**Hand-over: hinged pipe cutter for utility fitters**

I spent a day with a contractor who repairs gas and water lines. His crews cut steel pipe in trenches and pipe racks, with both ends still joined up, so nothing can be threaded over an end. Saws and grinders are banned because of sparks and of chips left in the line. He wants a hinged pipe cutter that one fitter can close round the pipe and work by hand.

What he needs:

- **Pipe:** 114.3, 141.3 and 168.3 mm outside, walls up to 7.1 mm, and some older lines 180 mm outside.
- **Room:** neighbouring pipes and trench walls leave 130 degrees of handle swing.
- **Cut:** it must meet itself within 0.3 mm all round, because couplings go straight on.
- **Effort:** no more than 150 N from each hand to set the cut. The fitter swings the handle with about 250 N, and 400 N when he leans on it.
- **Life:** 7,500 cuts.
- **Closing:** gloved hands, no loose parts to drop in the mud, and no more than 40 N to release it.
- **Upkeep:** worn cutting parts changed on site with pocket tools.
- **Stowage:** closed up, it goes in a van locker 800 x 300 x 80 mm. One person carries it, so 10 kg at most.
- **Surroundings:** rain, mud, oil and frost.

We expect to sell 2,000 a year. To hold the price he accepts, our works cost should stay under 250 dollars. How it is made, and by whom, is open.

---

**Getting round the pipe in 130 degrees**

No sparks and no chips means rolling a wedge-edged wheel into the wall. One wheel against rollers needs a full turn, so the swing settles how many wheels I need.

I try three first: two below the pipe and one above on the centre line. For a gap of 130 degrees on 180 mm pipe, with 43 mm wheels, the lower two must stand 111.5 x sin 50 = 85 mm from the centre line. A 114 mm pipe touches a wheel at 57 + 21.5 = 78.5 mm between centres, so it drops through. Three wheels cannot cover the range.

A chain of wheels can. But 180 mm pipe is 565 mm round, which takes at least 14 wheels at 40 mm pitch, and every link adds its side play to the track. I want few joints between the edges.

Four wheels in a rectangle work: two in a hinged lower yoke, two in a carriage that moves toward them. With each wheel 59 mm off the centre line, the widest gap at first touch is 97 degrees on 114 mm pipe and 116 on 180. At 64 mm the gaps would even out near 110. But on the smallest pipe, nearly cut through, that raises the wheel load by a quarter, so I stay at 59.

The distance between the wheel pairs runs from 189 mm at first touch on 180 mm pipe to 80 mm when a 7.1 mm wall parts on 114. I give the carriage 63 to 200.5 mm, a stroke of 137.5. The legs stand 185 mm apart, so the frame takes pipe up to 182 mm.

**Feed force from two hands**

A screw through the top of the frame pushes the carriage. I guess that the cut needs 5 kN, which a test must confirm. The grips centre 62 mm from the axis, so 150 N at each gives 150 x 0.124 = 18.6 N m. On M24 x 2 with oiled friction of 0.12, thread and collar together act like a radius of 3.2 mm, so the feed is 18.6 / 0.0032 = 5.8 kN. The lead angle is 1.6 degrees, so the setting holds during the swing.

For strength I take 20 N m, or 6.3 kN. Each wheel of a pair takes half, and on small pipe the wheels wedge outward: 3.15 / 0.56 = 5.6 kN. I design for 5.8 kN a wheel. Hinge and latch share the feed, and the swing shifts up to 0.6 kN from one to the other, so each gets 4 kN.

**The screw is also the lever**

A separate swing handle would be one more thing to carry and stow. Instead the crossbar is welded to the screw, and the fitter swings the tool by it. The price is bending where the screw enters the boss. On the largest pipe the bar stands 405 mm above it: 400 N x 405 mm over the 21.4 mm root is 168 MPa, and 105 MPa at 250 N. M22 x 2.5 would have a root of only 18.8 mm, and 248 MPa at 400 N, which it might not outlast. Above the thread the shank is 22 mm, to suit the crossbar. I use 42CrMo4 bar at 30 HRC with a full root radius of 0.29 mm, nickel plated against rain. A longer lever would ease the hands but not this section, and the locker limits it anyway.

**Keeping four edges in one plane**

The screw floats in the carriage, so the rails alone guide it. Rails and legs are 19.91 mm thick, and the slots and forks that embrace them are 20.00. Wheel hubs are 19.925 in 20.00 pockets. Tighter fits would track better but could bind in mud. On frame, yoke and carriage one flank is the datum and the others are held to 0.0125 mm either way. At 0.025 the mean plays would have to grow to 0.14 and 0.10 mm to stay as free at the tightest, and the cut could miss itself by 0.43 mm.

Two guides, one on each side of the carriage, put four fingers on the pipe and set the tool square before the first bite. A torsion spring of 1.3 N m presses each one, and they yield outward as the carriage comes in.

**Closing it with gloves on**

A loose pin would lock the yoke, and would be lost on the first day. So the yoke swings on a hinge bolt and snaps into a sprung latch with two hooks. Their seats rise toward the tips, so load draws them in. The latch spring gives 42 N at 22 mm from the pivot; at the thumb, 48 mm out, that is 19 N, rising to about 34 N fully open. The yoke opens 142.5 degrees. Its hinge ear is 4 mm lower than the latch ear, and the latch leg's inner face falls back 5 mm, so that a 182 mm pipe gets in.

**Wheels that wear out**

The edge must stand a full wall beyond everything near it. The pin bosses are 21 mm across and the wheels 43, which leaves 11 mm for a 7.1 mm wall. The wheels are 42CrMo4 at 54 HRC: a harder steel would hold its edge longer, but I would rather have it dull than chip. Each turns on a 10 mm pin whose flatted head sits in a slot, so the pin cannot turn and wear the casting. A wire ring holds it and comes off with a small screwdriver.

**Making 2,000 a year**

The cost aim decides the five large shapes: frame, yoke, carriage, guides and latch. Forging dies for all five would have to be paid off over small runs, and welded plate needs jigs and straightening. I choose sand-cast ductile iron, which also gives a tapped boss and bare sliding rails without inserts, as aluminium would not. The shapes get 1.5 degrees of draft, round edges, and 2 mm of stock on rails and pin bosses. The slots follow the rim of a 90 mm side cutter. The frame's rail flanks, notch and pivot holes are cut from one zero. The castings are painted, with the rails, slots, forks and wheel pockets left bare, as a coat of paint would use up their play. Their milled edges could cut a gloved hand, so they are broken 0.5 mm with a hand tool.

Wheels are turned from bar, hardened and ground. Wheel pins are cold headed, case hardened and ground. Screw, collar and hinge bolt are turned. The crossbar is sawn from 26.9 mm tube, the grips are moulded in CR rubber, which stands oil and weather, the springs are coiled, and the nameplate is cut from aluminium sheet. Dowels, roll pins, wire rings, thrust washer, locknut, set screws and rivets are bought to standards. The lanyard is bought made up.

**Order of assembly**

Weld the crossbar to the screw, temper and plate. Fit wheels, pins and rings to the carriage, then its springs and guides. Press the catch pin into the yoke's front cheek only; it slips through the back one, so it cannot pinch the fork. Then fit the yoke's wheels, pins and rings. Put washer and collar in the carriage window and slide the carriage up the rails from the open end. Run the screw through the boss into the collar and lock the set screws. Add yoke, hinge bolt and nut, then latch spring, latch and its pin, and last the grips, nameplate and lanyard.

**Check against the brief**

- **Pipe, 114.3 to 180 mm, walls to 7.1:** met. All four wheels reach, and bosses still clear the pipe by 3.9 mm at full depth.
- **Swing, 130 degrees:** met, with a 116 degree gap on 180 mm pipe. The rest is overlap.
- **Cut meets itself within 0.3 mm:** to be tested. At nominal sizes under feed the plays add to 0.09 + 0.075 + 0.03 (tilt) = 0.195 mm. With every width at its loose limit they add to 0.14 + 0.11 + 0.03 = 0.28, at the price of finer milling. That leaves only 0.02 if I have guessed the tilt too low, so trial cuts with parts at those limits must confirm it.
- **150 N a hand:** to be tested. Oiled, it gives 5.8 kN against my assumed 5, but only 4.8 kN if friction reaches 0.15; the crossbar must then grow from 200 to about 207 mm. The test must also show that 250 N swings the tool at that feed.
- **7,500 cuts:** to be tested. At half a turn a stroke, a cut takes up to 24 strokes, so about 180,000 in all. For M22 x 2.5, which needs 140,000, I estimate 600,000 strokes at 155 MPa but only 100,000 at 248, so a fitter who always leans on it could break it. On the same slope M24 x 2, at 168 MPa, lasts 100,000 x (248 / 168)^3.8 = 440,000 strokes of 400 N, or 2.4 times the need. That is an estimate, so a test at 400 N must confirm it.
- **Release, 40 N:** met with the feed slack, at 19 to 34 N near the tail's tip. No loose parts.
- **Wheel change on site:** met. At the carriage, the guide is held aside while the pin is drawn.
- **Locker, 800 x 300 x 80 mm:** met at about 715 x 270 x 66 with the screw run in. Backed right out it is about 850 long, so it must be run in first.
- **Mass, 10 kg:** met, at about 9.4 kg with the lanyard.
- **Weather:** to be tested. Paint, plating and blacking serve it, but nothing is sealed, so screw, rails and pins need oil.
- **Works cost, 250 dollars:** not costed. Sand casting, four identical wheels and pins, and standard small parts serve it, but the castings and their fine milling must be priced before release.

One thing stays open. On an upright pipe the guides only steady the tool, and the fitter carries its weight. If he lets go before the wheels bite, it can slide down on hands or feet, so the frame has a fixed lanyard to hitch above it first. It is a 6 mm polyester cord with a snap hook, looped through a 14 mm eye in the arch. Of its 1.5 m, two turns round a 180 mm pipe take 1.17 m and leave 0.33 m to reach the frame. Whether the turns hold on an oily pipe must be tested.

The model that follows has the eye but not the cord, which has no shape of its own, and it draws the broken edges sharp.

design.py (build123d, millimetres) builds the pieces and their assembly, and ends with product, the parts list, where each made piece names the folder of its shop programs. Its other words: bodies: what moves as one, the first standing still; joins: how the copies of a body hold; joints: a tree, each at 0 in the pose drawn; after: joints that move first; holds_by: the pair that keeps a setting, or hand, or load; flexible: thin and springy; stops: copies that meet at the end of a range; loops: pins that close a linkage; springs: their two ends; order: each copy with the way it comes from, and how far; show: about six seconds of the product at work; stands: false if it is held, hung or bolted down; yearly: how many are made in a year; spec: the ratings, loads, sizes and flows of such a product; lead: screwed in along its way; tolerances: datums, sizes and fits that matter, by piece.

FILE: design.py
"""Hinged four-wheel cutter for pipe of 114 to 182 mm. The screw runs along y, the wheels lie in z = 0, y = 0 is the line of the yoke's wheels."""
from math import degrees, sqrt

from build123d import *


# Common to the castings. Outlines are corners (x, y, radius) on the parting plane; a HALF is a half thickness.
DRAFT = 1.5
STOCK = 2  # on faces that are machined
EDGE_R, BREAK = 2, 0.5  # cast and machined edges; the castings' milled edges are broken by hand and drawn sharp
BODY_HALF = 17  # yoke and carriage
SLOT_W = 20  # rail slots, forks and wheel pockets
FLANK_BAND, HUB_BAND = 0.0125, 0.01  # plus or minus, on each milled flank and on the ground width of a wheel
SLOT_PLAY, HUB_PLAY = 0.09, 0.075  # of rails and legs, and of wheels; 0.04 is left with every flank at its tightest
DISC_D = 90  # the slots follow the side cutter's rim
PIN_D = 10  # wheel, guide, latch and catch pins, and the hinge
DOWEL_D, DOWEL_HOLE = 10.01, 9.97  # m6 dowel pins, pressed into holes from an undersize reamer
DOWEL_SLIP = 10.03  # the catch pin slips through the back cheek and is tight in the front one only, so that it can't pinch the fork
WHEEL_X = 59
PAD_D, PAD_HALF = 21, 19.5  # bosses of the pins
SEAT_W, SEAT_DEPTH = 13, 2  # seat of a wheel pin's head
POCKET_AT = (54, 22)  # centre of a wheel pocket's arc
PIVOT_X, PIVOT_Y = 109, 42  # hinge bolt; the catch pin mirrors it
LATCH_Y = 81

# Feed screw M24 x 2 and handle
SCREW_D, PITCH, THREAD_TURNS, LEAD_IN = 24, 2, 130, 1.5
SHANK_D = 22  # above the thread, to suit the crossbar
CREST_D, ROOT_D, ROOT_R = 23.9, 21.4, 0.29  # ISO 965 class 6g when plated, with the full root radius of ISO 68
BAR_Y, BAR_SEAT = 639, 3  # the screw's end seats this far past the crossbar's axis
JOURNAL_D, JOURNAL_IN = 14, 7.5  # and how far it passes the collar
NECK_D, NECK_W = 10, 9  # groove for the set screws
BAR_D, BAR_WALL, BAR_L = 26.9, 2.6, 200  # 3/4 inch pipe, its wall
GRIP_D, GRIP_L, GRIP_END, GRIP_R, GRIP_SEAM = 33, 82, 3, 3, 0.3
GRIP_BORE = 25  # stretched over the bar
COLLAR_D, COLLAR_H = 36, 13
SET_D, SET_L, SET_ANGLES = 8, 10, (0, 180)
COLLAR_TURN = -14
WASHER_BORE, WASHER_D, WASHER_T = 15, 28, 2.5

# Frame
FRAME_HALF, FRAME_ROUND, FRAME_IN_ROUND, KNEE_R = 8.5, 6, 1.5, 20
LEG_FOOT = 55  # the legs end inside their pads
LEG_X, RAIL_X, RAIL_W, RAIL_TOP = 124, 92.5, 7.5, 229
RAIL_HALF = (SLOT_W - SLOT_PLAY) / 2
ARCH_TOP, ARCH_R, ARCH_IN_TOP, ARCH_IN_R = 318.5, 130, 281.5, 107
BOSS_D, BOSS_FOOT, BOSS_TOP, BOSS_BLEND = 34, 278.5, 351, 8  # the carriage stops on the boss's foot
BOSS_SPOT_D, BOSS_SPOT_DEPTH = 26, 1.5  # spot face at the mouth of the thread
RAIL_START, RAIL_END = 70, 221  # of the milled inner face
RAIL = [(RAIL_X + RAIL_W, RAIL_TOP, 4), (RAIL_X + 0.7, RAIL_TOP, 1.5), (RAIL_X + 0.7, RAIL_END, 1), (RAIL_X - STOCK, RAIL_END - 1.5, 1.5),
        (RAIL_X - STOCK, RAIL_START + 2, 1.5), (RAIL_X + 0.7, RAIL_START, 1)]
LATCH_LEG_X, LATCH_LEG_END = LEG_X + 0.5, 32  # its end lies in the fork
MOUTH_W = 5  # the latch leg's inner face falls back inside the fork, so that the pipe passes the hinge ear
LEAD_L, LEAD_W = 6, 2  # taper that leads the yoke's fork onto the latch leg
LUG_X, LUG_Y = 135.5, 88  # upper seat of the latch spring
HINGE_PAD = [(RAIL_X + 0.7, 26.5, 15.5), (LEG_X + 0.5, 26.5, 15.5), (LEG_X + 0.5, 65, 12), (RAIL_X + RAIL_W, 65, 6)]
LATCH_PAD = [(RAIL_X + MOUTH_W, LATCH_LEG_END, 3), (LATCH_LEG_X, LATCH_LEG_END, 6), (LATCH_LEG_X, 97, 10), (RAIL_X + RAIL_W, 97, 6)]
LUG = [(-115, 125, 2), (1 - LEG_X, 125, 2), (-LEG_X - 0.5, 108, 5), (-131, 104, 5), (-LUG_X, 94, 8), (-LUG_X, LUG_Y, 1), (-115, LUG_Y, 2)]
NOTCH_W, OVERTRAVEL = 11.5, 0.6  # takes the catch pin, deep enough for the hooks to snap past it
NOTCH_Y = PIVOT_Y + PIN_D / 2 + OVERTRAVEL
PLATE_AT, PLATE_ANGLE, PLATE_SIZE, PLATE_T = (-53.5, 286.5), 24, (39, 20), 0.76
PLATE_R, PLATE_HOLE = 3, 2.8
RIVET_D, RIVET_L, RIVET_SPAN, RIVET_DEPTH = 2.5, 6, 33, 7
EYE_AT, EYE_D, EYE_LIP = (53.5, 288), 14, 2  # for the lanyard, whose cord is left off

# Lower yoke
LATCH_EAR, HINGE_EAR = 64, 60  # the hinge ear is 4 lower, so that it swings clear of a 182 mm pipe
LATCH_ARM, HINGE_ARM = ([(37, -21, 3), (56, -44, 6), (73, -33, 30), (LEG_X, 18, 12), (LEG_X, ear, 15), (93, ear, 15), (93, 31, 30), (77, 13.5, 30), (51, 7, 8), (48.5, -11, 20)]
                        for ear in (LATCH_EAR, HINGE_EAR))
BOW_HALF, BOW_ROUND = 13, 10
BOW_OUT, BOW_IN = [(-76, -28), (0, -70), (76, -28)], [(48, -16), (0, -29), (-48, -16)]
FORK_Y, FORK_REACH = 49, 27  # arcs of the fork's floor, to each side of the pivot
BOLT_SPOT_D, BOLT_HALF = 16, 15.5

# Hinge bolt M8 x 45: its shoulder runs through both cheeks, and the nut is drawn tight against it, not the fork
BOLT_D, BOLT_PITCH, BOLT_L, BOLT_AF, BOLT_HEAD = 8, 1.25, 45, 13, 5.3
BOLT_SHOULDER_D, BOLT_SHOULDER_L = PIN_D - 0.03, 2 * BOLT_HALF + 0.3
BOLT_LAND_D, BOLT_LAND_L = PIN_D + 0.04, 5  # driven into the front cheek, so that the bolt turns with the yoke
BOLT_RELIEF_D, BOLT_RELIEF_W, BOLT_LEAD = 6.2, 2, 0.25

# Carriage, from the line of its wheels
CARRIAGE_Y = 75
CROWN, SHOULDER, EAR_X = 78, 25, 97.5
CARRIAGE_SIDE = [(33, 21, 40), (53, -6, 8), (68, -17, 12), (EAR_X, -17, 19), (EAR_X, SHOULDER, 8), (74, SHOULDER, 5), (21, CROWN - 1, 5)]
CARRIAGE_ARCH = (0, 32.5, 60)
RIM_SIDE, RIM_HALF = [(18.5, CROWN - 5, 4), (29, 62, 5), (36, 61.5, 1.5), (21.5, CROWN, 5)], 19.5
WINDOW_W, WINDOW_FLOOR, WINDOW_H, WINDOW_R = 42, 49, 16, 2.5  # round corners
RAIL_PLAY, WEB_Y = 0.3, 7
SCREW_HOLE, PILOT_D, PILOT_DEPTH = SCREW_D + 2, JOURNAL_D + 2, 7  # the screw floats, so that the rails alone guide
GUIDE_X, GUIDE_Y = 46, 35
GUIDE_PAD_HALF = 20.5
NEST_W, NEST_R, NEST_BACK, NEST_BELOW = 24, 5.6, 12, 9.8  # pocket of the guide spring

# Guide, from its pin, with its back along y
GUIDE_LEAN = 37  # of the back from the screw, at rest
GUIDE = [(-28.5, 11.5, 2.5), (-28.5, -27.5, 60), (-8, -55.5, 20), (37, -54, 7), (36, -39.5, 7), (-5.5, -42, 8), (13.5, 8.5, 9)]
CHEEK_IN, CHEEK_OUT, JOGGLE = 21.5, 30, 3
CREASE_AT, CREASE_ANGLE, CREASE_W = (-10.5, -23), -8, 4
GUIDE_BACK_AT, GUIDE_BACK_R = (38, -4), 69
GUIDE_ROOM = [(-22, 24, 3), (-22, -20, 15), (-19.5, -27, 3), (-39.5, -42, 3), (-39.5, -68, 3), (52, -68, 3), (52, 24, 3)]  # leaves the bridge
GUIDE_PIN_L, GUIDE_PIN_FREE, GUIDE_HOLE = 60, 10.7, 10.9  # ISO 8752 is 10.5 to 10.8 where the carriage doesn't squeeze it
COIL_WIRE, COIL_R, COIL_PITCH, COIL_TURNS, COIL_PRELOAD = 3.2, 8, 3.3, 5, 20  # torsion spring
COIL_LEGS, COIL_SPREAD = (20, 25), (-4.1, 3.35)  # lengths, and lean from the screw's direction

# Latch, from its pin
LATCH = [(-36, 34, 2), (-37, -14, 150), (-23, -60, 10), (-6, -61.5, 10), (4, -45.5, 3), (4, -42, 1.5), (-4, -41.5, 2.5), (-3.5, -34, 5), (12.5, 4.5, 9)]
LATCH_IN, LATCH_HALF = 18.5, 25
HUB_D, HUB_IN = 16, 11  # inner bosses that centre it on the leg
TAIL, TAIL_HALF = [(-35.5, 51, 3), (-35.8, 15, 3), (-28, 15, 3), (-28, 51, 3)], 16
LATCH_BEVEL = [(-33.5, 30), (-23.5, -52)]
LEDGE_X, LEDGE_Y = PIVOT_X - LATCH_LEG_X - 1.5, -21  # lower seat of the spring; it clears the leg until the yoke is open
LATCH_ROOM = [(-29.5, 62, 3), (-29.5, LEDGE_Y, 2.6), (LEDGE_X, LEDGE_Y, 1.5), (LEDGE_X, LEDGE_Y - 8, 1.5), (-48, LEDGE_Y - 8, 3), (-48, -72, 3), (24, -72, 3), (24, 62, 3)]  # leaves back and ledge
HOOK_Y = PIVOT_Y - LATCH_Y - PIN_D / 2 - 0.1
HOOK = [(12, HOOK_Y + 0.6, 0), (12, -10, 0), (6.5, -10, 0), (-8.2, HOOK_Y - 0.3, 5.3)]  # milled seat; it rises to the tip, so that load draws the hook in
LATCH_HOLE, LATCH_PIN_L = 10.1, 50
SPRING_X, SPRING_D, SPRING_WIRE, SPRING_COILS, SPRING_FREE = -131, 9.5, 1.3, 11, 37
SPRING_L = LUG_Y - LATCH_Y - LEDGE_Y
PEG_D, PEG_L = 5.5, 4

# Cutter wheel and its pin
WHEEL_D, BEVEL_D, BLADE_T, LAND = 43, 31, 4.2, 0.2
WHEEL_HUB_D, WHEEL_W, WHEEL_FILLET = 19, SLOT_W - HUB_PLAY, 2
AXLE_D = PIN_D - 0.05
HEAD_D, HEAD_AF, HEAD_H, HEAD_R = 16, 12.5, 3, 0.4
RING_WIRE, RING_GROOVE_W, RING_GROOVE_D = 0.8, 1, 9.2  # DIN 7993 A10; its half-round groove is drawn square
RING_Z = 2 * PAD_HALF - SEAT_DEPTH + 0.7
AXLE_L = RING_Z + 1.8

FLOOR = CHEEK_OUT + JOGGLE
COLLAR_Y = CARRIAGE_Y + WINDOW_FLOOR + WASHER_T
TIP_Y = COLLAR_Y - JOURNAL_IN
JOURNAL_L = JOURNAL_IN + COLLAR_H
SCREW_L = BAR_Y + BAR_SEAT - TIP_Y
THREAD_START = JOURNAL_L - PITCH
THREAD_END = THREAD_START + THREAD_TURNS * PITCH
PLATE = Location(PLATE_AT, PLATE_ANGLE)
RIVETS = [PLATE * Pos(side * RIVET_SPAN / 2, 0) for side in (-1, 1)]
BASE = (Align.CENTER, Align.CENTER, Align.MIN)


def pair(x, y):
    return [(-x, y), (x, y)]


def flipped(corners):
    return [(-x, y, r) for x, y, r in reversed(corners)]


def outline(corners):
    with BuildSketch() as sketch:
        with BuildLine():
            FilletPolyline([c[:2] for c in corners], radius=[c[2] for c in corners], close=True)
        make_face()
    return sketch.sketch


def drafted(sketch, half, edge_r=0):
    """The upper half of a cast slab, drafted from the parting plane, with a rounded rim."""
    with BuildPart() as slab:
        extrude(sketch, half)
        draft(slab.faces().filter_by(Axis.Z, reverse=True), Plane.XY, DRAFT)
        if edge_r:
            fillet(slab.faces().sort_by(Axis.Z)[-1].edges(), edge_r)
    return slab.part


def pad(centre, d, half):
    with BuildSketch() as disc, Locations(centre):
        Circle(d / 2)
    return drafted(disc.sketch, half)


def roots(edges, level=BODY_HALF):
    """Those edges at which a boss or a step rises from a face at this level."""
    return edges.filter_by_position(Axis.Z, level - 0.01, level + 0.01)


def peg(x, y, way):
    with BuildPart(Plane((x, y - way, 0), z_dir=(0, way, 0))) as stub:
        Cylinder(PEG_D / 2, PEG_L + 1, align=BASE)
        fillet(stub.edges().sort_by(Axis.Y)[-1 if way > 0 else 0], 2.5)
    return stub.part


def pin_seats():
    """What is cut at the two wheel pins: both faces of the bosses, the hole, and the slot for the flatted head."""
    with BuildPart() as cut:
        with Locations(pair(WHEEL_X, 0)):
            Cylinder(PIN_D / 2, 2 * PAD_HALF)
            with Locations((0, 0, PAD_HALF + STOCK), (0, 0, -PAD_HALF - STOCK)):
                Cylinder(PAD_D / 2 + 1, 2 * STOCK)
            with Locations((0, 0, -PAD_HALF)):
                Box(SEAT_W, PAD_D + 1, SEAT_DEPTH, align=BASE)
            with Locations((0, 0, SEAT_DEPTH - PAD_HALF)):
                Cone(PIN_D / 2 + BREAK, PIN_D / 2, BREAK, align=BASE)
    return cut.part


def frame_casting():
    """Arch and legs, screw boss, raised rails with their stock, spring lug."""
    knee = ARCH_TOP - ARCH_R + sqrt(ARCH_R**2 - LEG_X**2)
    with BuildSketch() as plate:
        with BuildLine():
            ThreePointArc((-LEG_X, knee), (0, ARCH_TOP), (LEG_X, knee))
            Polyline((LEG_X, knee), (LEG_X, LEG_FOOT), (-LEG_X, LEG_FOOT), (-LEG_X, knee))
        make_face()
        fillet(plate.vertices().group_by(Axis.Y)[-1], KNEE_R)
    with BuildSketch() as opening:
        with Locations((0, ARCH_IN_TOP - ARCH_IN_R)):
            Circle(ARCH_IN_R)
        with Locations((0, 100)):
            Rectangle(2 * ARCH_IN_R + 10, 200)
        Rectangle(2 * RAIL_X + 6, 2 * BOSS_FOOT, mode=Mode.INTERSECT)
        fillet(opening.vertices().filter_by_position(Axis.Y, RAIL_TOP - 10, BOSS_FOOT), 6)
    with BuildPart() as frame:
        add(drafted(plate.sketch, FRAME_HALF))
        fillet(frame.faces().sort_by(Axis.Z)[-1].edges().filter_by_position(Axis.Y, LEG_FOOT + 1, ARCH_TOP), FRAME_ROUND)
        with Locations(Plane((0, BOSS_FOOT - 20, 0), x_dir=(1, 0, 0), z_dir=(0, -1, 0))):
            Cylinder(BOSS_D / 2, BOSS_TOP - BOSS_FOOT + 20 + STOCK, arc_size=180, align=(Align.CENTER, Align.MIN, Align.MAX))
        fillet([e for e in frame.edges(Select.NEW) if e.center().Z > 0.1 and e.center().Y > BOSS_FOOT - 15], BOSS_BLEND)
        with BuildPart(mode=Mode.SUBTRACT) as hollow:
            extrude(opening.sketch, BOSS_D)
            draft(hollow.faces().filter_by(Axis.Z, reverse=True), Plane.XY, -DRAFT)
        fillet([e for e in frame.edges(Select.NEW) if e.bounding_box().min.Z > FRAME_HALF - 0.1], FRAME_IN_ROUND)
        add(drafted(outline(HINGE_PAD + RAIL), RAIL_HALF + STOCK))
        add(drafted(outline(flipped(LATCH_PAD + RAIL)), RAIL_HALF + STOCK))
        with BuildSketch(Plane.YZ.offset(-PIVOT_X)), Locations((LATCH_LEG_END + LEAD_L, RAIL_HALF)):
            Polygon((-2 * LEAD_L, -2 * LEAD_W), (2 * LEAD_L, 2 * LEAD_W), (-2 * LEAD_L, 2 * LEAD_W), align=None)
        extrude(amount=BOSS_D, both=True, mode=Mode.SUBTRACT)
        add(drafted(outline(LUG), FRAME_HALF - 2))
        level = roots(frame.edges().filter_by(Axis.Y), FRAME_HALF)
        fillet([level.sort_by_distance((*root, FRAME_HALF))[0] for root in pair(RAIL_X + RAIL_W, RAIL_END - 50)], EDGE_R)
        mirror(about=Plane.XY)
        with BuildSketch():
            with BuildLine():
                FilletPolyline((0, BOSS_TOP + 0.5), (BOSS_D / 2 + 0.2, BOSS_TOP), (BOSS_D / 2 + 0.2, BOSS_TOP - 6), radius=3)
                Polyline((BOSS_D / 2 + 0.2, BOSS_TOP - 6), (BOSS_D, BOSS_TOP - 6), (BOSS_D, BOSS_TOP + 9), (0, BOSS_TOP + 9), (0, BOSS_TOP + 0.5))
            make_face()
        revolve(axis=Axis.Y, mode=Mode.SUBTRACT)
        add(peg(SPRING_X, LUG_Y, -1))
    return frame.part


def make_frame():
    with BuildPart() as frame:
        add(frame_casting())
        with Locations((0, 0, RAIL_HALF + STOCK), (0, 0, -RAIL_HALF - STOCK)):
            Box(3 * LEG_X, 2 * RAIL_TOP + 10, 2 * STOCK, mode=Mode.SUBTRACT)
        with BuildSketch():
            Rectangle(2 * RAIL_X, 2 * RAIL_END + 2)
            with Locations((-PIVOT_X, 0)):
                SlotOverall(2 * NOTCH_Y, NOTCH_W, rotation=90)
            with Locations((-PIVOT_X, LATCH_Y)):
                Circle(DOWEL_HOLE / 2)
            with Locations((PIVOT_X, PIVOT_Y)):
                Circle(PIN_D / 2)
        extrude(amount=BOSS_D, both=True, mode=Mode.SUBTRACT)
        with Locations(Plane((0, BOSS_TOP, 0), z_dir=(0, 1, 0))):
            CounterBoreHole(SCREW_D / 2, BOSS_SPOT_D / 2, BOSS_SPOT_DEPTH, BOSS_TOP - BOSS_FOOT + 1)
        with Locations([place * Pos(0, 0, FRAME_HALF) for place in RIVETS]):
            Hole(RIVET_D / 2, RIVET_DEPTH)
        with Locations(EYE_AT):
            Cylinder(EYE_D / 2, 2 * BOSS_D, mode=Mode.SUBTRACT)
            with Locations((0, 0, FRAME_HALF - EYE_LIP)):
                Cone(EYE_D / 2, EYE_D / 2 + EYE_LIP, EYE_LIP, align=BASE, mode=Mode.SUBTRACT)
            with Locations((0, 0, -FRAME_HALF)):
                Cone(EYE_D / 2 + EYE_LIP, EYE_D / 2, EYE_LIP, align=BASE, mode=Mode.SUBTRACT)
    return frame.part


def yoke_casting():
    """A thin, well rounded bow between two thick arms."""
    with BuildSketch() as bow:
        with BuildLine():
            ThreePointArc(BOW_OUT)
            Line(BOW_OUT[-1], BOW_IN[0])
            ThreePointArc(BOW_IN)
            Line(BOW_IN[-1], BOW_OUT[0])
        make_face()
    with BuildPart() as yoke:
        add(drafted(bow.sketch, BOW_HALF))
        outer, inner = yoke.faces().sort_by(Axis.Z)[-1].edges().sort_by(SortBy.LENGTH, reverse=True)[:2]
        fillet(outer, BOW_ROUND)
        fillet(yoke.faces().sort_by(Axis.Z)[-1].edges().sort_by_distance(inner.center())[0], EDGE_R)
        add([drafted(outline(arm), BODY_HALF, EDGE_R) for arm in (HINGE_ARM, flipped(LATCH_ARM))])
        fillet(roots(yoke.edges(Select.NEW), BOW_HALF), EDGE_R)
        add([pad(xy, PAD_D, PAD_HALF + STOCK) for xy in pair(WHEEL_X, 0)])
        fillet(roots(yoke.edges(Select.NEW)), EDGE_R)
        mirror(about=Plane.XY)
    return yoke.part


def make_yoke():
    with BuildPart() as yoke:
        add(yoke_casting())
        with BuildSketch():
            fork = (PIVOT_X - FORK_REACH, FORK_Y)
            SlotCenterPoint((Vector(POCKET_AT) + Vector(fork)) / 2, fork, DISC_D)
            with Locations((PIVOT_X + FORK_REACH, FORK_Y)):
                Circle(DISC_D / 2)
            mirror(about=Plane.YZ)
        extrude(amount=SLOT_W / 2, both=True, mode=Mode.SUBTRACT)
        add(pin_seats(), mode=Mode.SUBTRACT)
        with Locations((-PIVOT_X, PIVOT_Y)):
            Hole(DOWEL_HOLE / 2)
            with Locations((0, 0, -BODY_HALF)):
                Hole(DOWEL_SLIP / 2, BODY_HALF)
        with Locations((PIVOT_X, PIVOT_Y)):
            Hole(PIN_D / 2)
            with Locations((0, 0, BOLT_HALF + STOCK), (0, 0, -BOLT_HALF - STOCK)):
                Cylinder(BOLT_SPOT_D / 2, 2 * STOCK, mode=Mode.SUBTRACT)
    return yoke.part


def carriage_casting():
    with BuildPart() as carriage:
        add(drafted(outline([CARRIAGE_ARCH, *CARRIAGE_SIDE, *flipped(CARRIAGE_SIDE)]), BODY_HALF, EDGE_R))
        add(drafted(outline(RIM_SIDE + flipped(RIM_SIDE)), RIM_HALF, 1))
        for x, y, half in ((WHEEL_X, 0, PAD_HALF), (GUIDE_X, GUIDE_Y, GUIDE_PAD_HALF)):
            add([pad(xy, PAD_D, half + STOCK) for xy in pair(x, y)])
            fillet(roots(carriage.edges(Select.NEW)), EDGE_R)
        with BuildSketch():
            with Locations((0, WINDOW_FLOOR + WINDOW_H / 2)):
                RectangleRounded(WINDOW_W - 2 * STOCK, WINDOW_H - 2 * STOCK, 3)
        extrude(amount=RIM_HALF, taper=-DRAFT, mode=Mode.SUBTRACT)
        mirror(about=Plane.XY)
    return carriage.part

def make_carriage():
    with BuildPart() as carriage:
        add(carriage_casting())
        with BuildSketch():
            with Locations((POCKET_AT[0], -POCKET_AT[1])):
                Circle(DISC_D / 2)
            with Locations((RAIL_X - RAIL_PLAY, -DISC_D)):
                Rectangle(DISC_D, 2 * DISC_D, align=Align.MIN)
            with Locations((POCKET_AT[0], WEB_Y - DISC_D)):
                Rectangle(DISC_D, DISC_D, align=Align.MIN)
            mirror(about=Plane.YZ)
        extrude(amount=SLOT_W / 2, both=True, mode=Mode.SUBTRACT)
        with BuildSketch():
            with Locations((0, WINDOW_FLOOR + WINDOW_H / 2)):
                RectangleRounded(WINDOW_W, WINDOW_H, WINDOW_R)
            with Locations(pair(GUIDE_X, GUIDE_Y)):
                Circle(PIN_D / 2)
        extrude(amount=FLOOR, both=True, mode=Mode.SUBTRACT)
        add(pin_seats(), mode=Mode.SUBTRACT)
        with Locations(pair(GUIDE_X, GUIDE_Y)), Locations((0, 0, GUIDE_PAD_HALF + STOCK), (0, 0, -GUIDE_PAD_HALF - STOCK)):
            Cylinder(PAD_D / 2 + 1, 2 * STOCK, mode=Mode.SUBTRACT)
        with BuildSketch(Plane.XZ.offset(NEST_BELOW - GUIDE_Y)):
            with Locations(pair(GUIDE_X - NEST_BACK + 25, 0)):
                RectangleRounded(50, NEST_W, NEST_R)
        extrude(amount=-CROWN, mode=Mode.SUBTRACT)
        with Locations(Plane((0, WINDOW_FLOOR + 1, 0), z_dir=(0, 1, 0))):
            Cylinder(SCREW_HOLE / 2, CROWN, align=BASE, mode=Mode.SUBTRACT)
            Hole(PILOT_D / 2, PILOT_DEPTH + 1)
    return carriage.part


def joggle(level):
    """All that lies over the cheek at this level, and over the ramp up to the finger."""
    along = Vector(1, 0).rotate(Axis.Z, CREASE_ANGLE)
    with BuildPart() as cut:
        with BuildSketch(Plane(CREASE_AT, x_dir=(-along.Y, along.X, 0), z_dir=along)):
            add(outline([(0, level, 3), (90, level, 0), (90, level + 10, 0), (-90, level + 10, 0), (-90, level + JOGGLE, 0), (-CREASE_W, level + JOGGLE, 3)]))
        extrude(amount=120, both=True)
    return cut.part

def guide_blank():
    """The outside of a guide: fingers set out from the cheeks, and a bevelled back."""
    with BuildPart() as blank:
        add(drafted(outline(GUIDE), FLOOR + 1))
        add(joggle(CHEEK_OUT), mode=Mode.SUBTRACT)
        fillet(blank.edges(Select.NEW), 1.2)
        with BuildSketch(Plane(GUIDE_BACK_AT, x_dir=(1, 0, 0), z_dir=(0, -1, 0))):
            with BuildLine():
                Polyline((GUIDE_BACK_R - 10, FLOOR + 1), (GUIDE_BACK_R + 5, FLOOR + 1), (GUIDE_BACK_R + 5, FLOOR - 15), (GUIDE_BACK_R, FLOOR - 15))
                RadiusArc((GUIDE_BACK_R - 10, FLOOR + 1), (GUIDE_BACK_R, FLOOR - 15), 25)
            make_face()
        revolve(axis=Axis(GUIDE_BACK_AT, (0, 0, 1)), mode=Mode.SUBTRACT)
        mirror(about=Plane.XY)
    return blank.part


def guide_room():
    """The core between the cheeks."""
    with BuildPart() as room:
        add(drafted(outline(GUIDE_ROOM), CHEEK_IN + JOGGLE + 1))
        add(joggle(CHEEK_IN), mode=Mode.SUBTRACT)
        fillet(room.edges(Select.NEW), EDGE_R)
        mirror(about=Plane.XY)
    return room.part


def make_guide():
    with BuildPart() as guide:
        add(guide_blank())
        add(guide_room(), mode=Mode.SUBTRACT)
        Hole(GUIDE_HOLE / 2)
    return guide.part


def latch_blank():
    """The outside of the latch, with its crowned back and thumb tail."""
    along = Vector(LATCH_BEVEL[1]) - Vector(LATCH_BEVEL[0])
    with BuildPart() as blank:
        add(drafted(outline(LATCH), LATCH_HALF, 1.2))
        with BuildSketch(Plane(LATCH_BEVEL[0], x_dir=(-along.Y, along.X, 0), z_dir=along)):
            with BuildLine():
                Polyline((1, LATCH_HALF + 0.5), (-15, LATCH_HALF + 0.5), (-15, 10), (-9, 10))
                RadiusArc((-9, 10), (1, LATCH_HALF + 0.5), 22)
            make_face()
        extrude(amount=100, both=True, mode=Mode.SUBTRACT)
        add(drafted(outline(TAIL), TAIL_HALF, 2))
        mirror(about=Plane.XY)
    return blank.part


def latch_room():
    """The core between the cheeks."""
    with BuildPart() as room:
        add(drafted(outline(LATCH_ROOM), LATCH_IN, EDGE_R))
        with Locations((0, 0, HUB_IN)):
            Cone(HUB_D / 2 - 0.5, HUB_D / 2, LATCH_IN - HUB_IN, align=BASE, mode=Mode.SUBTRACT)
        fillet(room.faces().sort_by(Axis.Z)[-1].inner_wires()[0].edges(), EDGE_R)
        mirror(about=Plane.XY)
        add(peg(SPRING_X + PIVOT_X, LEDGE_Y, 1), mode=Mode.SUBTRACT)
    return room.part


def make_latch():
    with BuildPart() as latch:
        add(latch_blank())
        add(latch_room(), mode=Mode.SUBTRACT)
        extrude(outline(HOOK), LATCH_HALF, both=True, mode=Mode.SUBTRACT)
        Hole(LATCH_HOLE / 2)
    return latch.part


def make_wheel():
    with BuildPart() as wheel:
        with BuildSketch(Plane.XZ) as section:
            Polygon((PIN_D / 2, 0), (WHEEL_D / 2, 0), (WHEEL_D / 2, LAND / 2), (BEVEL_D / 2, BLADE_T / 2), (WHEEL_HUB_D / 2, BLADE_T / 2), (WHEEL_HUB_D / 2, WHEEL_W / 2), (PIN_D / 2, WHEEL_W / 2), align=None)
            fillet(section.vertices().sort_by_distance((WHEEL_HUB_D / 2, BLADE_T / 2))[0], WHEEL_FILLET)
            chamfer(section.vertices().group_by(Axis.Y)[-1], BREAK)
            mirror(about=Plane.XZ)
        revolve(axis=Axis.Z)
    return wheel.part


def make_wheel_pin():
    with BuildPart() as pin:
        with BuildSketch():
            Circle(HEAD_D / 2)
            Rectangle(HEAD_AF, HEAD_D + 1, mode=Mode.INTERSECT)
        extrude(amount=-HEAD_H)
        Cylinder(AXLE_D / 2, AXLE_L, align=BASE)
        chamfer(pin.edges().sort_by(Axis.Z)[-1], BREAK)
        fillet(pin.edges().filter_by(GeomType.CIRCLE).sort_by_distance((0, 0, 0))[0], HEAD_R)
        with BuildSketch(Plane.XY.offset(RING_Z)):
            Circle(PIN_D)
            Circle(RING_GROOVE_D / 2, mode=Mode.SUBTRACT)
        extrude(amount=RING_GROOVE_W / 2, both=True, mode=Mode.SUBTRACT)
    return pin.part


def thread_turn():
    """One turn of the 60 degree groove."""
    apex, rim = ROOT_D / 2 - ROOT_R, SCREW_D / 2 + 0.1
    mouth = (rim - apex) / sqrt(3)
    with BuildPart() as groove:
        with BuildSketch(Plane.XZ) as section:
            Polygon((apex, 0), (rim, -mouth), (rim, mouth), align=None)
            fillet(section.vertices().sort_by(Axis.X)[0], ROOT_R)
        sweep(path=Edge.make_helix(PITCH, PITCH, ROOT_D / 2), is_frenet=True)
    return groove.part


def make_screw():
    neck = JOURNAL_IN + COLLAR_H / 2
    with BuildPart() as screw:
        with Locations((0, 0, JOURNAL_L)):
            Cylinder(CREST_D / 2, THREAD_END - JOURNAL_L, align=BASE)
        chamfer(screw.edges().sort_by(Axis.Z)[0], LEAD_IN)
        with Locations((0, 0, THREAD_END)):
            Cylinder(SHANK_D / 2, SCREW_L - THREAD_END, align=BASE)
        Cylinder(JOURNAL_D / 2 - 0.025, JOURNAL_L, align=BASE)
        chamfer(screw.edges().sort_by(Axis.Z)[0], 1)
        with BuildSketch(Plane.XY.offset(neck)):
            Circle(JOURNAL_D)
            Circle(NECK_D / 2, mode=Mode.SUBTRACT)
        extrude(amount=NECK_W / 2, both=True, mode=Mode.SUBTRACT)
        with Locations([(0, 0, THREAD_START + k * PITCH) for k in range(THREAD_TURNS)]):
            add(thread_turn(), mode=Mode.SUBTRACT)
    return screw.part


def make_crossbar():
    with BuildPart() as bar:
        with BuildSketch(Plane.YZ):
            Circle(BAR_D / 2)
            Circle(BAR_D / 2 - BAR_WALL, mode=Mode.SUBTRACT)
        extrude(amount=BAR_L / 2, both=True)
        with Locations(Plane.XZ.offset(-BAR_SEAT)):
            Cylinder(SHANK_D / 2, BAR_D, align=BASE, mode=Mode.SUBTRACT)
    return bar.part


def make_grip():
    with BuildPart() as grip:
        Cylinder(GRIP_D / 2, GRIP_L, align=BASE)
        fillet(grip.edges().sort_by(Axis.Z)[-1], GRIP_R)
        Box(2 * GRIP_SEAM, GRIP_D + 2 * GRIP_SEAM, GRIP_L - GRIP_R - 0.5, align=BASE)
        Hole(GRIP_BORE / 2, GRIP_L - GRIP_END)
    return grip.part


def make_collar():
    with BuildPart() as collar:
        Cylinder(COLLAR_D / 2, COLLAR_H)
        Hole(JOURNAL_D / 2)
        chamfer(collar.edges().filter_by(GeomType.CIRCLE), BREAK)
        with Locations([Rot(0, 0, angle) * Rot(90, 0, 0) for angle in SET_ANGLES]):
            Cylinder(SET_D / 2, COLLAR_D, align=BASE, mode=Mode.SUBTRACT)
    return collar.part


def hexagon(height, rims):
    """Chamfered on the upper rim (1) or on both (2)."""
    with BuildPart() as head:
        Cylinder(7.6, height, align=BASE)
        chamfer(head.edges().filter_by(GeomType.CIRCLE).sort_by(Axis.Z)[-rims:], 1)
        with BuildSketch():
            RegularPolygon(BOLT_AF / 2, 6, major_radius=False)
        extrude(amount=height, mode=Mode.INTERSECT)
    return head.part


def make_bolt():
    with BuildPart() as bolt:
        with BuildSketch(Plane.XZ) as section:
            shoulder, neck = -BOLT_SHOULDER_L, -BOLT_SHOULDER_L - BOLT_RELIEF_W
            Polygon((0, 0), (0, -BOLT_L), (BOLT_D / 2, -BOLT_L), (BOLT_D / 2, neck), (BOLT_RELIEF_D / 2, neck), (BOLT_RELIEF_D / 2, shoulder),
                    (BOLT_SHOULDER_D / 2 - BOLT_LEAD, shoulder), (BOLT_SHOULDER_D / 2, shoulder + 1), (BOLT_SHOULDER_D / 2, -BOLT_LAND_L - 0.5),
                    (BOLT_LAND_D / 2, -BOLT_LAND_L), (BOLT_LAND_D / 2, 0), align=None)
            chamfer(section.vertices().sort_by_distance((BOLT_D / 2, -BOLT_L))[0], 1)
        revolve(axis=Axis.Z)
        add(hexagon(BOLT_HEAD, 1))
    return bolt.part


def make_nameplate():
    with BuildPart() as plate:
        with BuildSketch():
            RectangleRounded(*PLATE_SIZE, PLATE_R)
            with Locations(pair(RIVET_SPAN / 2, 0)):
                Circle(PLATE_HOLE / 2, mode=Mode.SUBTRACT)
        extrude(amount=PLATE_T)
    return plate.part


COIL_SWEEP = 360 * COIL_TURNS + 180 + COIL_SPREAD[0] - COIL_SPREAD[1]
COIL_H = COIL_PITCH * COIL_SWEEP / 360


def coil_leg(k):
    """Root and tip of the leg on the carriage (0) or on the guide (1)."""
    place = Rot(0, 0, COIL_SPREAD[k]) * Pos((1 - 2 * k) * COIL_R, 0, (0.5 - k) * COIL_H)
    return place.position, (place * Pos(0, COIL_LEGS[k])).position


def make_guide_spring():
    start, tip = coil_leg(1)
    with BuildPart() as spring:
        with BuildSketch(Plane(start, z_dir=start - tip)):
            Circle(COIL_WIRE / 2)
        sweep(path=Pos(0, 0, start.Z) * Rot(0, 0, 180 + COIL_SPREAD[1]) * Edge.make_helix(COIL_PITCH, COIL_H, COIL_R), is_frenet=True)
        for end, length in zip(spring.faces().filter_by(GeomType.PLANE).sort_by(Axis.Z, reverse=True), COIL_LEGS):
            extrude(end, length)
    return spring.part


def make_latch_spring():
    with BuildPart() as spring:
        Cylinder(SPRING_D / 2, SPRING_L, align=BASE)
        Hole(SPRING_D / 2 - SPRING_WIRE)
    return spring.part


# Standard parts
def make_washer():
    with BuildPart() as washer:
        Cylinder(WASHER_D / 2, WASHER_T, align=BASE)
        Hole(WASHER_BORE / 2)
    return washer.part


def make_dowel():
    with BuildPart() as pin:
        Cylinder(DOWEL_D / 2, LATCH_PIN_L)
        chamfer(pin.edges().sort_by(Axis.Z)[0], 0.54, 2, reference=pin.faces().sort_by(Axis.Z)[0])
        fillet(pin.edges().sort_by(Axis.Z)[-1], 0.8)
    return pin.part


def make_guide_pin():
    with BuildPart() as pin:
        with BuildSketch(Plane.XZ):
            end, free = GUIDE_PIN_L / 2, GUIDE_PIN_FREE / 2
            Polygon((PIN_D / 2 - 2, 0), (PIN_D / 2, 0), (PIN_D / 2, GUIDE_PAD_HALF), (free, CHEEK_IN + 1), (free, end - 2), (free - 0.8, end), (free - 2, end), align=None)
            mirror(about=Plane.XZ)
        revolve(axis=Axis.Z)
        with Locations((0, -PIN_D / 2)):
            Box(1.2, PIN_D, GUIDE_PIN_L, mode=Mode.SUBTRACT)
    return pin.part


def make_ring():
    with BuildPart() as ring:
        Torus(PIN_D / 2, RING_WIRE / 2, major_angle=337)
    return ring.part


def make_nut():
    with BuildPart() as nut:
        add(hexagon(6.8, 2))
        with Locations((0, 0, 6.8)):
            Cone(6.1, 5.2, 2.4, align=BASE)
        Hole(BOLT_D / 2)
    return nut.part


def make_set_screw():
    with BuildPart() as screw:
        with Locations((0, 0, -SET_L)):
            Cylinder(SET_D / 2, SET_L, align=BASE)
        chamfer(screw.edges().sort_by(Axis.Z)[0], 0.6)
        with BuildSketch():
            RegularPolygon(2, 6, major_radius=False)
        extrude(amount=-4, mode=Mode.SUBTRACT)
    return screw.part


def make_rivet():
    with BuildPart() as rivet:
        with BuildSketch(Plane.XZ):
            with BuildLine():
                TangentArc((0, 1.5), (2.2, 0), tangent=(1, 0))
                Polyline((2.2, 0), (RIVET_D / 2, 0), (RIVET_D / 2, 0.75 - RIVET_L), (0.95, -RIVET_L), (0, -RIVET_L), (0, 1.5))
            make_face()
        revolve(axis=Axis.Z)
    return rivet.part


def at(x, y, z=0):
    """A point of the tool as it lies on its guides."""
    return [x, y, z + FLOOR]


ALONG = Rot(-90, 0, 0)
WHEELS = pair(WHEEL_X, 0) + pair(WHEEL_X, CARRIAGE_Y)
GUIDES = [Pos(at(*xy)) * Rot(0, turn, 0) for xy, turn in zip(pair(GUIDE_X, CARRIAGE_Y + GUIDE_Y), (0, 180))]
COLLAR = Pos(at(0, COLLAR_Y + COLLAR_H / 2)) * ALONG * Rot(0, 0, COLLAR_TURN)
SET_SCREWS = [COLLAR * Rot(0, 0, angle) * Rot(90, 0, 0) * Pos(0, 0, NECK_D / 2 + SET_L) for angle in SET_ANGLES]

if __name__ == "__main__":
    wheel, wheel_pin, ring, guide, guide_pin, guide_spring = make_wheel(), make_wheel_pin(), make_ring(), make_guide(), make_guide_pin(), make_guide_spring()
    grip, dowel, set_screw, rivet = make_grip(), make_dowel(), make_set_screw(), make_rivet()
    assembly = Compound(children=[
        Pos(at(0, 0)) * make_frame(),  # Frame-1
        Pos(at(0, 0)) * make_yoke(),  # Lower yoke-1
        Pos(at(0, CARRIAGE_Y)) * make_carriage(),  # Carriage-1
        *[Pos(at(*xy)) * wheel for xy in WHEELS],  # Cutter wheel
        *[Pos(at(*xy, SEAT_DEPTH - PAD_HALF)) * wheel_pin for xy in WHEELS],  # Wheel pin
        *[Pos(at(*xy, SEAT_DEPTH - PAD_HALF + RING_Z)) * ring for xy in WHEELS],  # Snap ring
        *[place * Rot(0, 0, -GUIDE_LEAN) * guide for place in GUIDES],  # Guide
        *[place * guide_pin for place in GUIDES],  # Guide pin
        *[place * guide_spring for place in GUIDES],  # Guide spring
        Pos(at(-PIVOT_X, LATCH_Y)) * make_latch(),  # Latch-1
        Pos(at(-PIVOT_X, LATCH_Y)) * dowel,  # Latch pin-1
        Pos(at(-PIVOT_X, PIVOT_Y)) * Rot(180, 0, 0) * dowel,  # Catch pin-1
        Pos(at(SPRING_X, LUG_Y - SPRING_L)) * ALONG * make_latch_spring(),  # Latch spring-1
        Pos(at(PIVOT_X, PIVOT_Y, BOLT_HALF)) * Rot(0, 0, 30) * make_bolt(),  # Hinge bolt-1
        Pos(at(PIVOT_X, PIVOT_Y, BOLT_HALF - BOLT_SHOULDER_L)) * Rot(180, 0, 0) * make_nut(),  # Locknut-1
        Pos(at(0, TIP_Y)) * ALONG * make_screw(),  # Feed screw-1
        Pos(at(0, BAR_Y)) * make_crossbar(),  # Crossbar-1
        *[Pos(at(side * (BAR_L / 2 + GRIP_END - GRIP_L), BAR_Y)) * Rot(0, side * 90, 0) * grip for side in (-1, 1)],  # Grip
        COLLAR * make_collar(),  # Collar-1
        *[place * set_screw for place in SET_SCREWS],  # Set screw, thread lock
        Pos(at(0, COLLAR_Y - WASHER_T)) * ALONG * make_washer(),  # Thrust washer-1
        Pos(at(0, 0, FRAME_HALF)) * PLATE * make_nameplate(),  # Nameplate-1
        *[Pos(at(0, 0, FRAME_HALF + PLATE_T)) * place * rivet for place in RIVETS],  # Drive rivet
    ])

RED, BLACK = "#d8232f paint", "blackened steel"
FEED_IN, FEED_OUT = -12, BOSS_FOOT - CARRIAGE_Y - CROWN
TURN = 360 / PITCH  # degrees a millimetre
YOKE_OPEN, LATCH_OPEN, GUIDE_OPEN = 142.5, 15.4, 41.5
YOKE_SHUT = -degrees(OVERTRAVEL / (2 * PIVOT_X))
Z, Y = [0, 0, 1], [0, 1, 0]


def copies(name, *numbers):
    return [f"{name}-{n}" for n in numbers]


def wheel_steps(n, way):
    return [{"put": [f"Cutter wheel-{n}"], "from": way, "travel": 50},
            {"put": [f"Wheel pin-{n}"], "from": [0, 0, -1], "travel": 45},
            {"put": [f"Snap ring-{n}"], "from": Z, "travel": 10}]


def guide_steps(n, side):
    return [{"put": [f"Guide spring-{n}"], "from": Y, "travel": 50},
            {"put": [f"Guide-{n}"], "from": [side, 0.6, 0], "travel": 90},
            {"put": [f"Guide pin-{n}"], "from": Z, "travel": 70}]


def flanks(places, half, *holes, band=FLANK_BAND):
    """The faces that keep the four edges in one plane: the first is datum A, and all others are held to it."""
    first, *others = [[x, y, z] for x, y in places for z in (-half, half)]
    return {"datums": [first, *holes], "features": [{"at": point, "place": band} for point in others]}


def coil_tip(n, k):
    return list((GUIDES[n - 1] * Pos(coil_leg(k)[1])).position)


product = {
    "name": "Hinged four-wheel pipe cutter, 114 to 182 mm",
    "yearly": 2000,
    "stands": False,
    "pieces": {
        "Frame": {"folder": "frame", "material": "ductile iron", "finish": RED,  # the milled rails are masked and stay bare, as do the slots, forks and wheel pockets of yoke and carriage
                  "threads": [{"male": False, "d": SCREW_D, "pitch": PITCH, "from": [0, BOSS_FOOT, 0], "to": [0, BOSS_TOP, 0]}]},
        "Lower yoke": {"folder": "lower_yoke", "material": "ductile iron", "finish": RED},
        "Carriage": {"folder": "carriage", "material": "ductile iron", "finish": RED},
        "Guide": {"folder": "guide", "material": "ductile iron", "finish": RED},
        "Latch": {"folder": "latch", "material": "ductile iron", "finish": RED},
        "Cutter wheel": {"folder": "cutter_wheel", "material": "alloy steel 42CrMo4", "finish": BLACK},  # a tough steel at 54 HRC: the edge dulls rather than chips
        "Wheel pin": {"folder": "wheel_pin", "material": "case-hardening steel 16MnCr5", "finish": BLACK},
        "Feed screw": {"folder": "feed_screw", "material": "alloy steel 42CrMo4", "finish": "nickel",  # bar bought quenched and tempered to 30 HRC
                       "threads": [{"male": True, "d": SCREW_D, "pitch": PITCH, "from": [0, 0, JOURNAL_L], "to": [0, 0, THREAD_END]}]},
        "Hinge bolt": {"folder": "hinge_bolt", "material": "alloy steel 42CrMo4", "finish": BLACK,
                       "threads": [{"male": True, "d": BOLT_D, "pitch": BOLT_PITCH, "from": [0, 0, -BOLT_SHOULDER_L - BOLT_RELIEF_W], "to": [0, 0, -BOLT_L]}]},
        "Crossbar": {"folder": "crossbar", "material": "mild steel S235", "finish": "nickel"},
        "Grip": {"folder": "grip", "material": "rubber CR", "finish": "black rubber"},
        "Collar": {"folder": "collar", "material": "steel C45", "finish": BLACK},
        "Nameplate": {"folder": "nameplate", "material": "aluminium 5052-H32", "finish": "aluminium"},
        "Guide spring": {"folder": "guide_spring", "material": "spring steel", "finish": "oiled spring steel"},
        "Latch spring": {"folder": "latch_spring", "material": "spring steel", "finish": "oiled spring steel"},
        "Guide pin": {"bought": "roll pin 10 x 60 to ISO 8752, with its ends at the free size", "material": "spring steel", "finish": BLACK, "grams": 22},
        "Latch pin": {"bought": "hardened dowel pin 10 m6 x 50, steel, ISO 8734", "material": "hardened steel, 60 HRC", "finish": BLACK, "grams": 31},
        "Catch pin": {"bought": "hardened dowel pin 10 m6 x 50, steel, ISO 8734", "material": "hardened steel, 60 HRC", "finish": BLACK, "grams": 31},

        "Snap ring": {"bought": "round wire snap ring DIN 7993 A10, on a shaft 10, wire 0.8", "material": "spring steel", "finish": BLACK, "grams": 0.12, "flexible": True},
        "Locknut": {"bought": "ISO7040 M8"},
        "Set screw, thread lock": {"bought": "ISO4026 M8x10", "finish": BLACK},
        "Thrust washer": {"bought": "ISO7089 M14", "material": "hardened steel, 300 HV", "finish": BLACK},
        "Drive rivet": {"bought": "grooved pin 2.5 x 6, round head, steel, ISO 8746", "material": "mild steel", "finish": "zinc steel", "grams": 0.335},
    },
    "tolerances": {
        "Frame": flanks(pair(RAIL_X + RAIL_W / 2, RAIL_END - 50), RAIL_HALF, [PIVOT_X, PIVOT_Y, 0], [-PIVOT_X, LATCH_Y, 0]),
        "Carriage": flanks(pair(WHEEL_X + PIN_D, 0), SLOT_W / 2, *([x, y, BODY_HALF] for x, y in pair(WHEEL_X, 0))),
        "Lower yoke": flanks(pair(WHEEL_X + PIN_D, 0), SLOT_W / 2, *([x, y, BOLT_HALF - 1] for x, y in pair(PIVOT_X, PIVOT_Y))),
        "Cutter wheel": flanks([(WHEEL_HUB_D / 2 - 2, 0)], WHEEL_W / 2, [0, 0, 0], band=HUB_BAND),
    },
    "bodies": {
        "frame": ["Frame-1"],
        "screw": ["Feed screw-1", "Crossbar-1", "Collar-1", *copies("Grip", 1, 2), *copies("Set screw, thread lock", 1, 2)],
        "carriage": ["Carriage-1", "Thrust washer-1", *copies("Wheel pin", 3, 4), *copies("Snap ring", 3, 4), *copies("Guide pin", 1, 2), *copies("Guide spring", 1, 2)],
        "yoke": ["Lower yoke-1", "Catch pin-1", "Hinge bolt-1", "Locknut-1", *copies("Wheel pin", 1, 2), *copies("Snap ring", 1, 2)],
        "latch": ["Latch-1"],
        **{f"guide {n}": [f"Guide-{n}"] for n in (1, 2)},
        **{f"wheel {n}": [f"Cutter wheel-{n}"] for n in (1, 2, 3, 4)},
    },
    "joins": [
        ["Feed screw-1", "Crossbar-1", "weld"],  # MIG fillet all round, preheated and tempered; its bead is left off
        ["Latch pin-1", "Frame-1", "press"], ["Catch pin-1", "Lower yoke-1", "press"], ["Hinge bolt-1", "Lower yoke-1", "press"],
        *[[f"Grip-{n}", "Crossbar-1", "press"] for n in (1, 2)],
        *[[f"Guide pin-{n}", "Carriage-1", "press"] for n in (1, 2)],
        *[[f"Drive rivet-{n}", "Frame-1", "press"] for n in (1, 2)],
        *[[f"Snap ring-{n}", f"Wheel pin-{n}", "snap"] for n in (1, 2, 3, 4)],
    ],

    "joints": [
        {"name": "feed", "type": "screw", "on": "frame", "moves": "screw", "at": at(0, BOSS_FOOT), "axis": Y, "pitch": PITCH, "range": [FEED_IN * TURN, FEED_OUT * TURN]},
        {"name": "slide", "type": "slide", "on": "frame", "moves": "carriage", "at": at(0, CARRIAGE_Y), "axis": Y, "range": [FEED_IN, FEED_OUT]},
        {"name": "latch", "type": "hinge", "on": "frame", "moves": "latch", "at": at(-PIVOT_X, LATCH_Y), "axis": [0, 0, -1], "range": [0, LATCH_OPEN]},  # with the yoke open it falls 3 degrees further, onto the leg
        {"name": "open", "type": "hinge", "on": "frame", "moves": "yoke", "at": at(PIVOT_X, PIVOT_Y), "axis": Z, "range": [YOKE_SHUT, YOKE_OPEN], "after": {"latch": LATCH_OPEN}, "holds_by": ["Latch-1", "Catch pin-1"]},
        *[{"name": f"guide {n}", "type": "hinge", "on": "carriage", "moves": f"guide {n}", "at": at(side * GUIDE_X, CARRIAGE_Y + GUIDE_Y), "axis": [0, 0, side], "range": [0, GUIDE_OPEN]} for n, side in ((1, -1), (2, 1))],
        *[{"name": f"wheel {n}", "type": "hinge", "on": "yoke" if n < 3 else "carriage", "moves": f"wheel {n}", "at": at(*xy), "axis": Z} for n, xy in enumerate(WHEELS, 1)],
    ],
    "loops": [{"between": ["screw", "carriage"], "at": at(0, COLLAR_Y), "axis": Y}],
    "stops": [
        {"joint": "feed", "at": FEED_OUT * TURN, "between": ["Carriage-1", "Frame-1"]},
        {"joint": "feed", "at": FEED_IN * TURN, "between": ["Carriage-1", "Lower yoke-1"]},
        {"joint": "latch", "at": 0, "between": ["Latch-1", "Catch pin-1"]},
        {"joint": "latch", "at": LATCH_OPEN, "between": ["Latch-1", "Frame-1"]},
        {"joint": "open", "at": YOKE_SHUT, "between": ["Catch pin-1", "Frame-1"]},
        {"joint": "open", "at": YOKE_OPEN, "between": ["Lower yoke-1", "Frame-1"]},
        *[{"joint": f"guide {n}", "at": a, "between": [f"Guide-{n}", "Carriage-1"]} for n in (1, 2) for a in (0, GUIDE_OPEN)],
    ],
    "springs": [
        {"copy": "Latch spring-1", "from": ["frame", at(SPRING_X, LUG_Y)], "to": ["latch", at(SPRING_X, LUG_Y - SPRING_L)]},
        *[{"copy": f"Guide spring-{n}", "from": ["carriage", coil_tip(n, 0)], "to": [f"guide {n}", coil_tip(n, 1)]} for n in (1, 2)],
    ],
    "order": [
        {"group": "handle", "steps": [{"put": ["Feed screw-1"]}, {"put": ["Crossbar-1"], "from": Y, "travel": 30}]},
        {"group": "carriage", "steps": [
            {"put": ["Carriage-1"]}, *wheel_steps(3, [0, -1, 0]), *wheel_steps(4, [0, -1, 0]), *guide_steps(1, -1), *guide_steps(2, 1),
            {"put": ["Thrust washer-1"], "from": Z, "travel": 45}, {"put": ["Collar-1"], "from": Z, "travel": 45}]},
        {"group": "yoke", "steps": [  # the front cheek lies on a hollow anvil while the catch pin is pressed, so no force crosses the fork
            {"put": ["Lower yoke-1"]}, {"put": ["Catch pin-1"], "from": [0, 0, -1], "travel": 55}, *wheel_steps(1, Y), *wheel_steps(2, Y)]},
        {"put": ["Frame-1"]},
        {"put": ["@carriage"], "from": [0, -1, 0], "travel": 140},
        {"put": ["@handle"], "from": Y, "travel": 240, "lead": PITCH, "at": at(0, BOSS_FOOT)},
        *[{"put": [f"Set screw, thread lock-{n}"], "from": list(place.z_axis.direction), "travel": 12} for n, place in enumerate(SET_SCREWS, 1)],
        {"put": ["@yoke"], "from": [0, -1, 0], "travel": 60},
        {"put": ["Hinge bolt-1"], "from": Z, "travel": 50},
        {"put": ["Locknut-1"], "from": [0, 0, -1], "travel": 15},
        {"put": ["Latch spring-1"], "from": [0, -1, 0], "travel": 70},
        {"put": ["Latch-1"], "path": [[-4, -7, 0], [-60, 0, 0]]},
        {"put": ["Latch pin-1"], "from": Z, "travel": 55},
        {"put": ["Grip-1"], "from": [-1, 0, 0], "travel": 85},
        {"put": ["Grip-2"], "from": [1, 0, 0], "travel": 85},
        {"put": ["Nameplate-1"], "from": Z, "travel": 15},
        {"put": copies("Drive rivet", 1, 2), "from": Z, "travel": 15},
    ],
    "spec": {
        "size": [725, 270, 66], "grams": 9400, "use": "held, outdoor",
        "work": [{"drive": "feed", "by": "hand", "out": "slide", "travel": 120, "newtons": 5000}],
        "loads": [{"joint": "feed", "newton_metres": 20},
                  *[{"on": f"Cutter wheel-{n}", "newtons": 5800, "way": [x / WHEEL_X * 0.81, 0.58 if y else -0.58, 0], "at": at(x, y)} for n, (x, y) in enumerate(WHEELS, 1)],
                  {"on": "Crossbar-1", "newtons": 400, "way": [1, 0, 0], "at": at(0, BAR_Y)}],
    },
    "show": [
        {"move": {"feed": 70 * TURN}, "seconds": 2, "steady": True},
        {"move": {"latch": LATCH_OPEN}, "seconds": 0.4},
        {"move": {"open": 80}, "seconds": 1},
        {"move": {"open": 0}, "seconds": 1},
        {"move": {"latch": 0}, "seconds": 0.3},
        {"move": {"feed": 0, "guide 1": 20, "guide 2": 20, **{f"wheel {n}": 720 for n in (1, 2, 3, 4)}}, "seconds": 2, "steady": True},
    ],
}
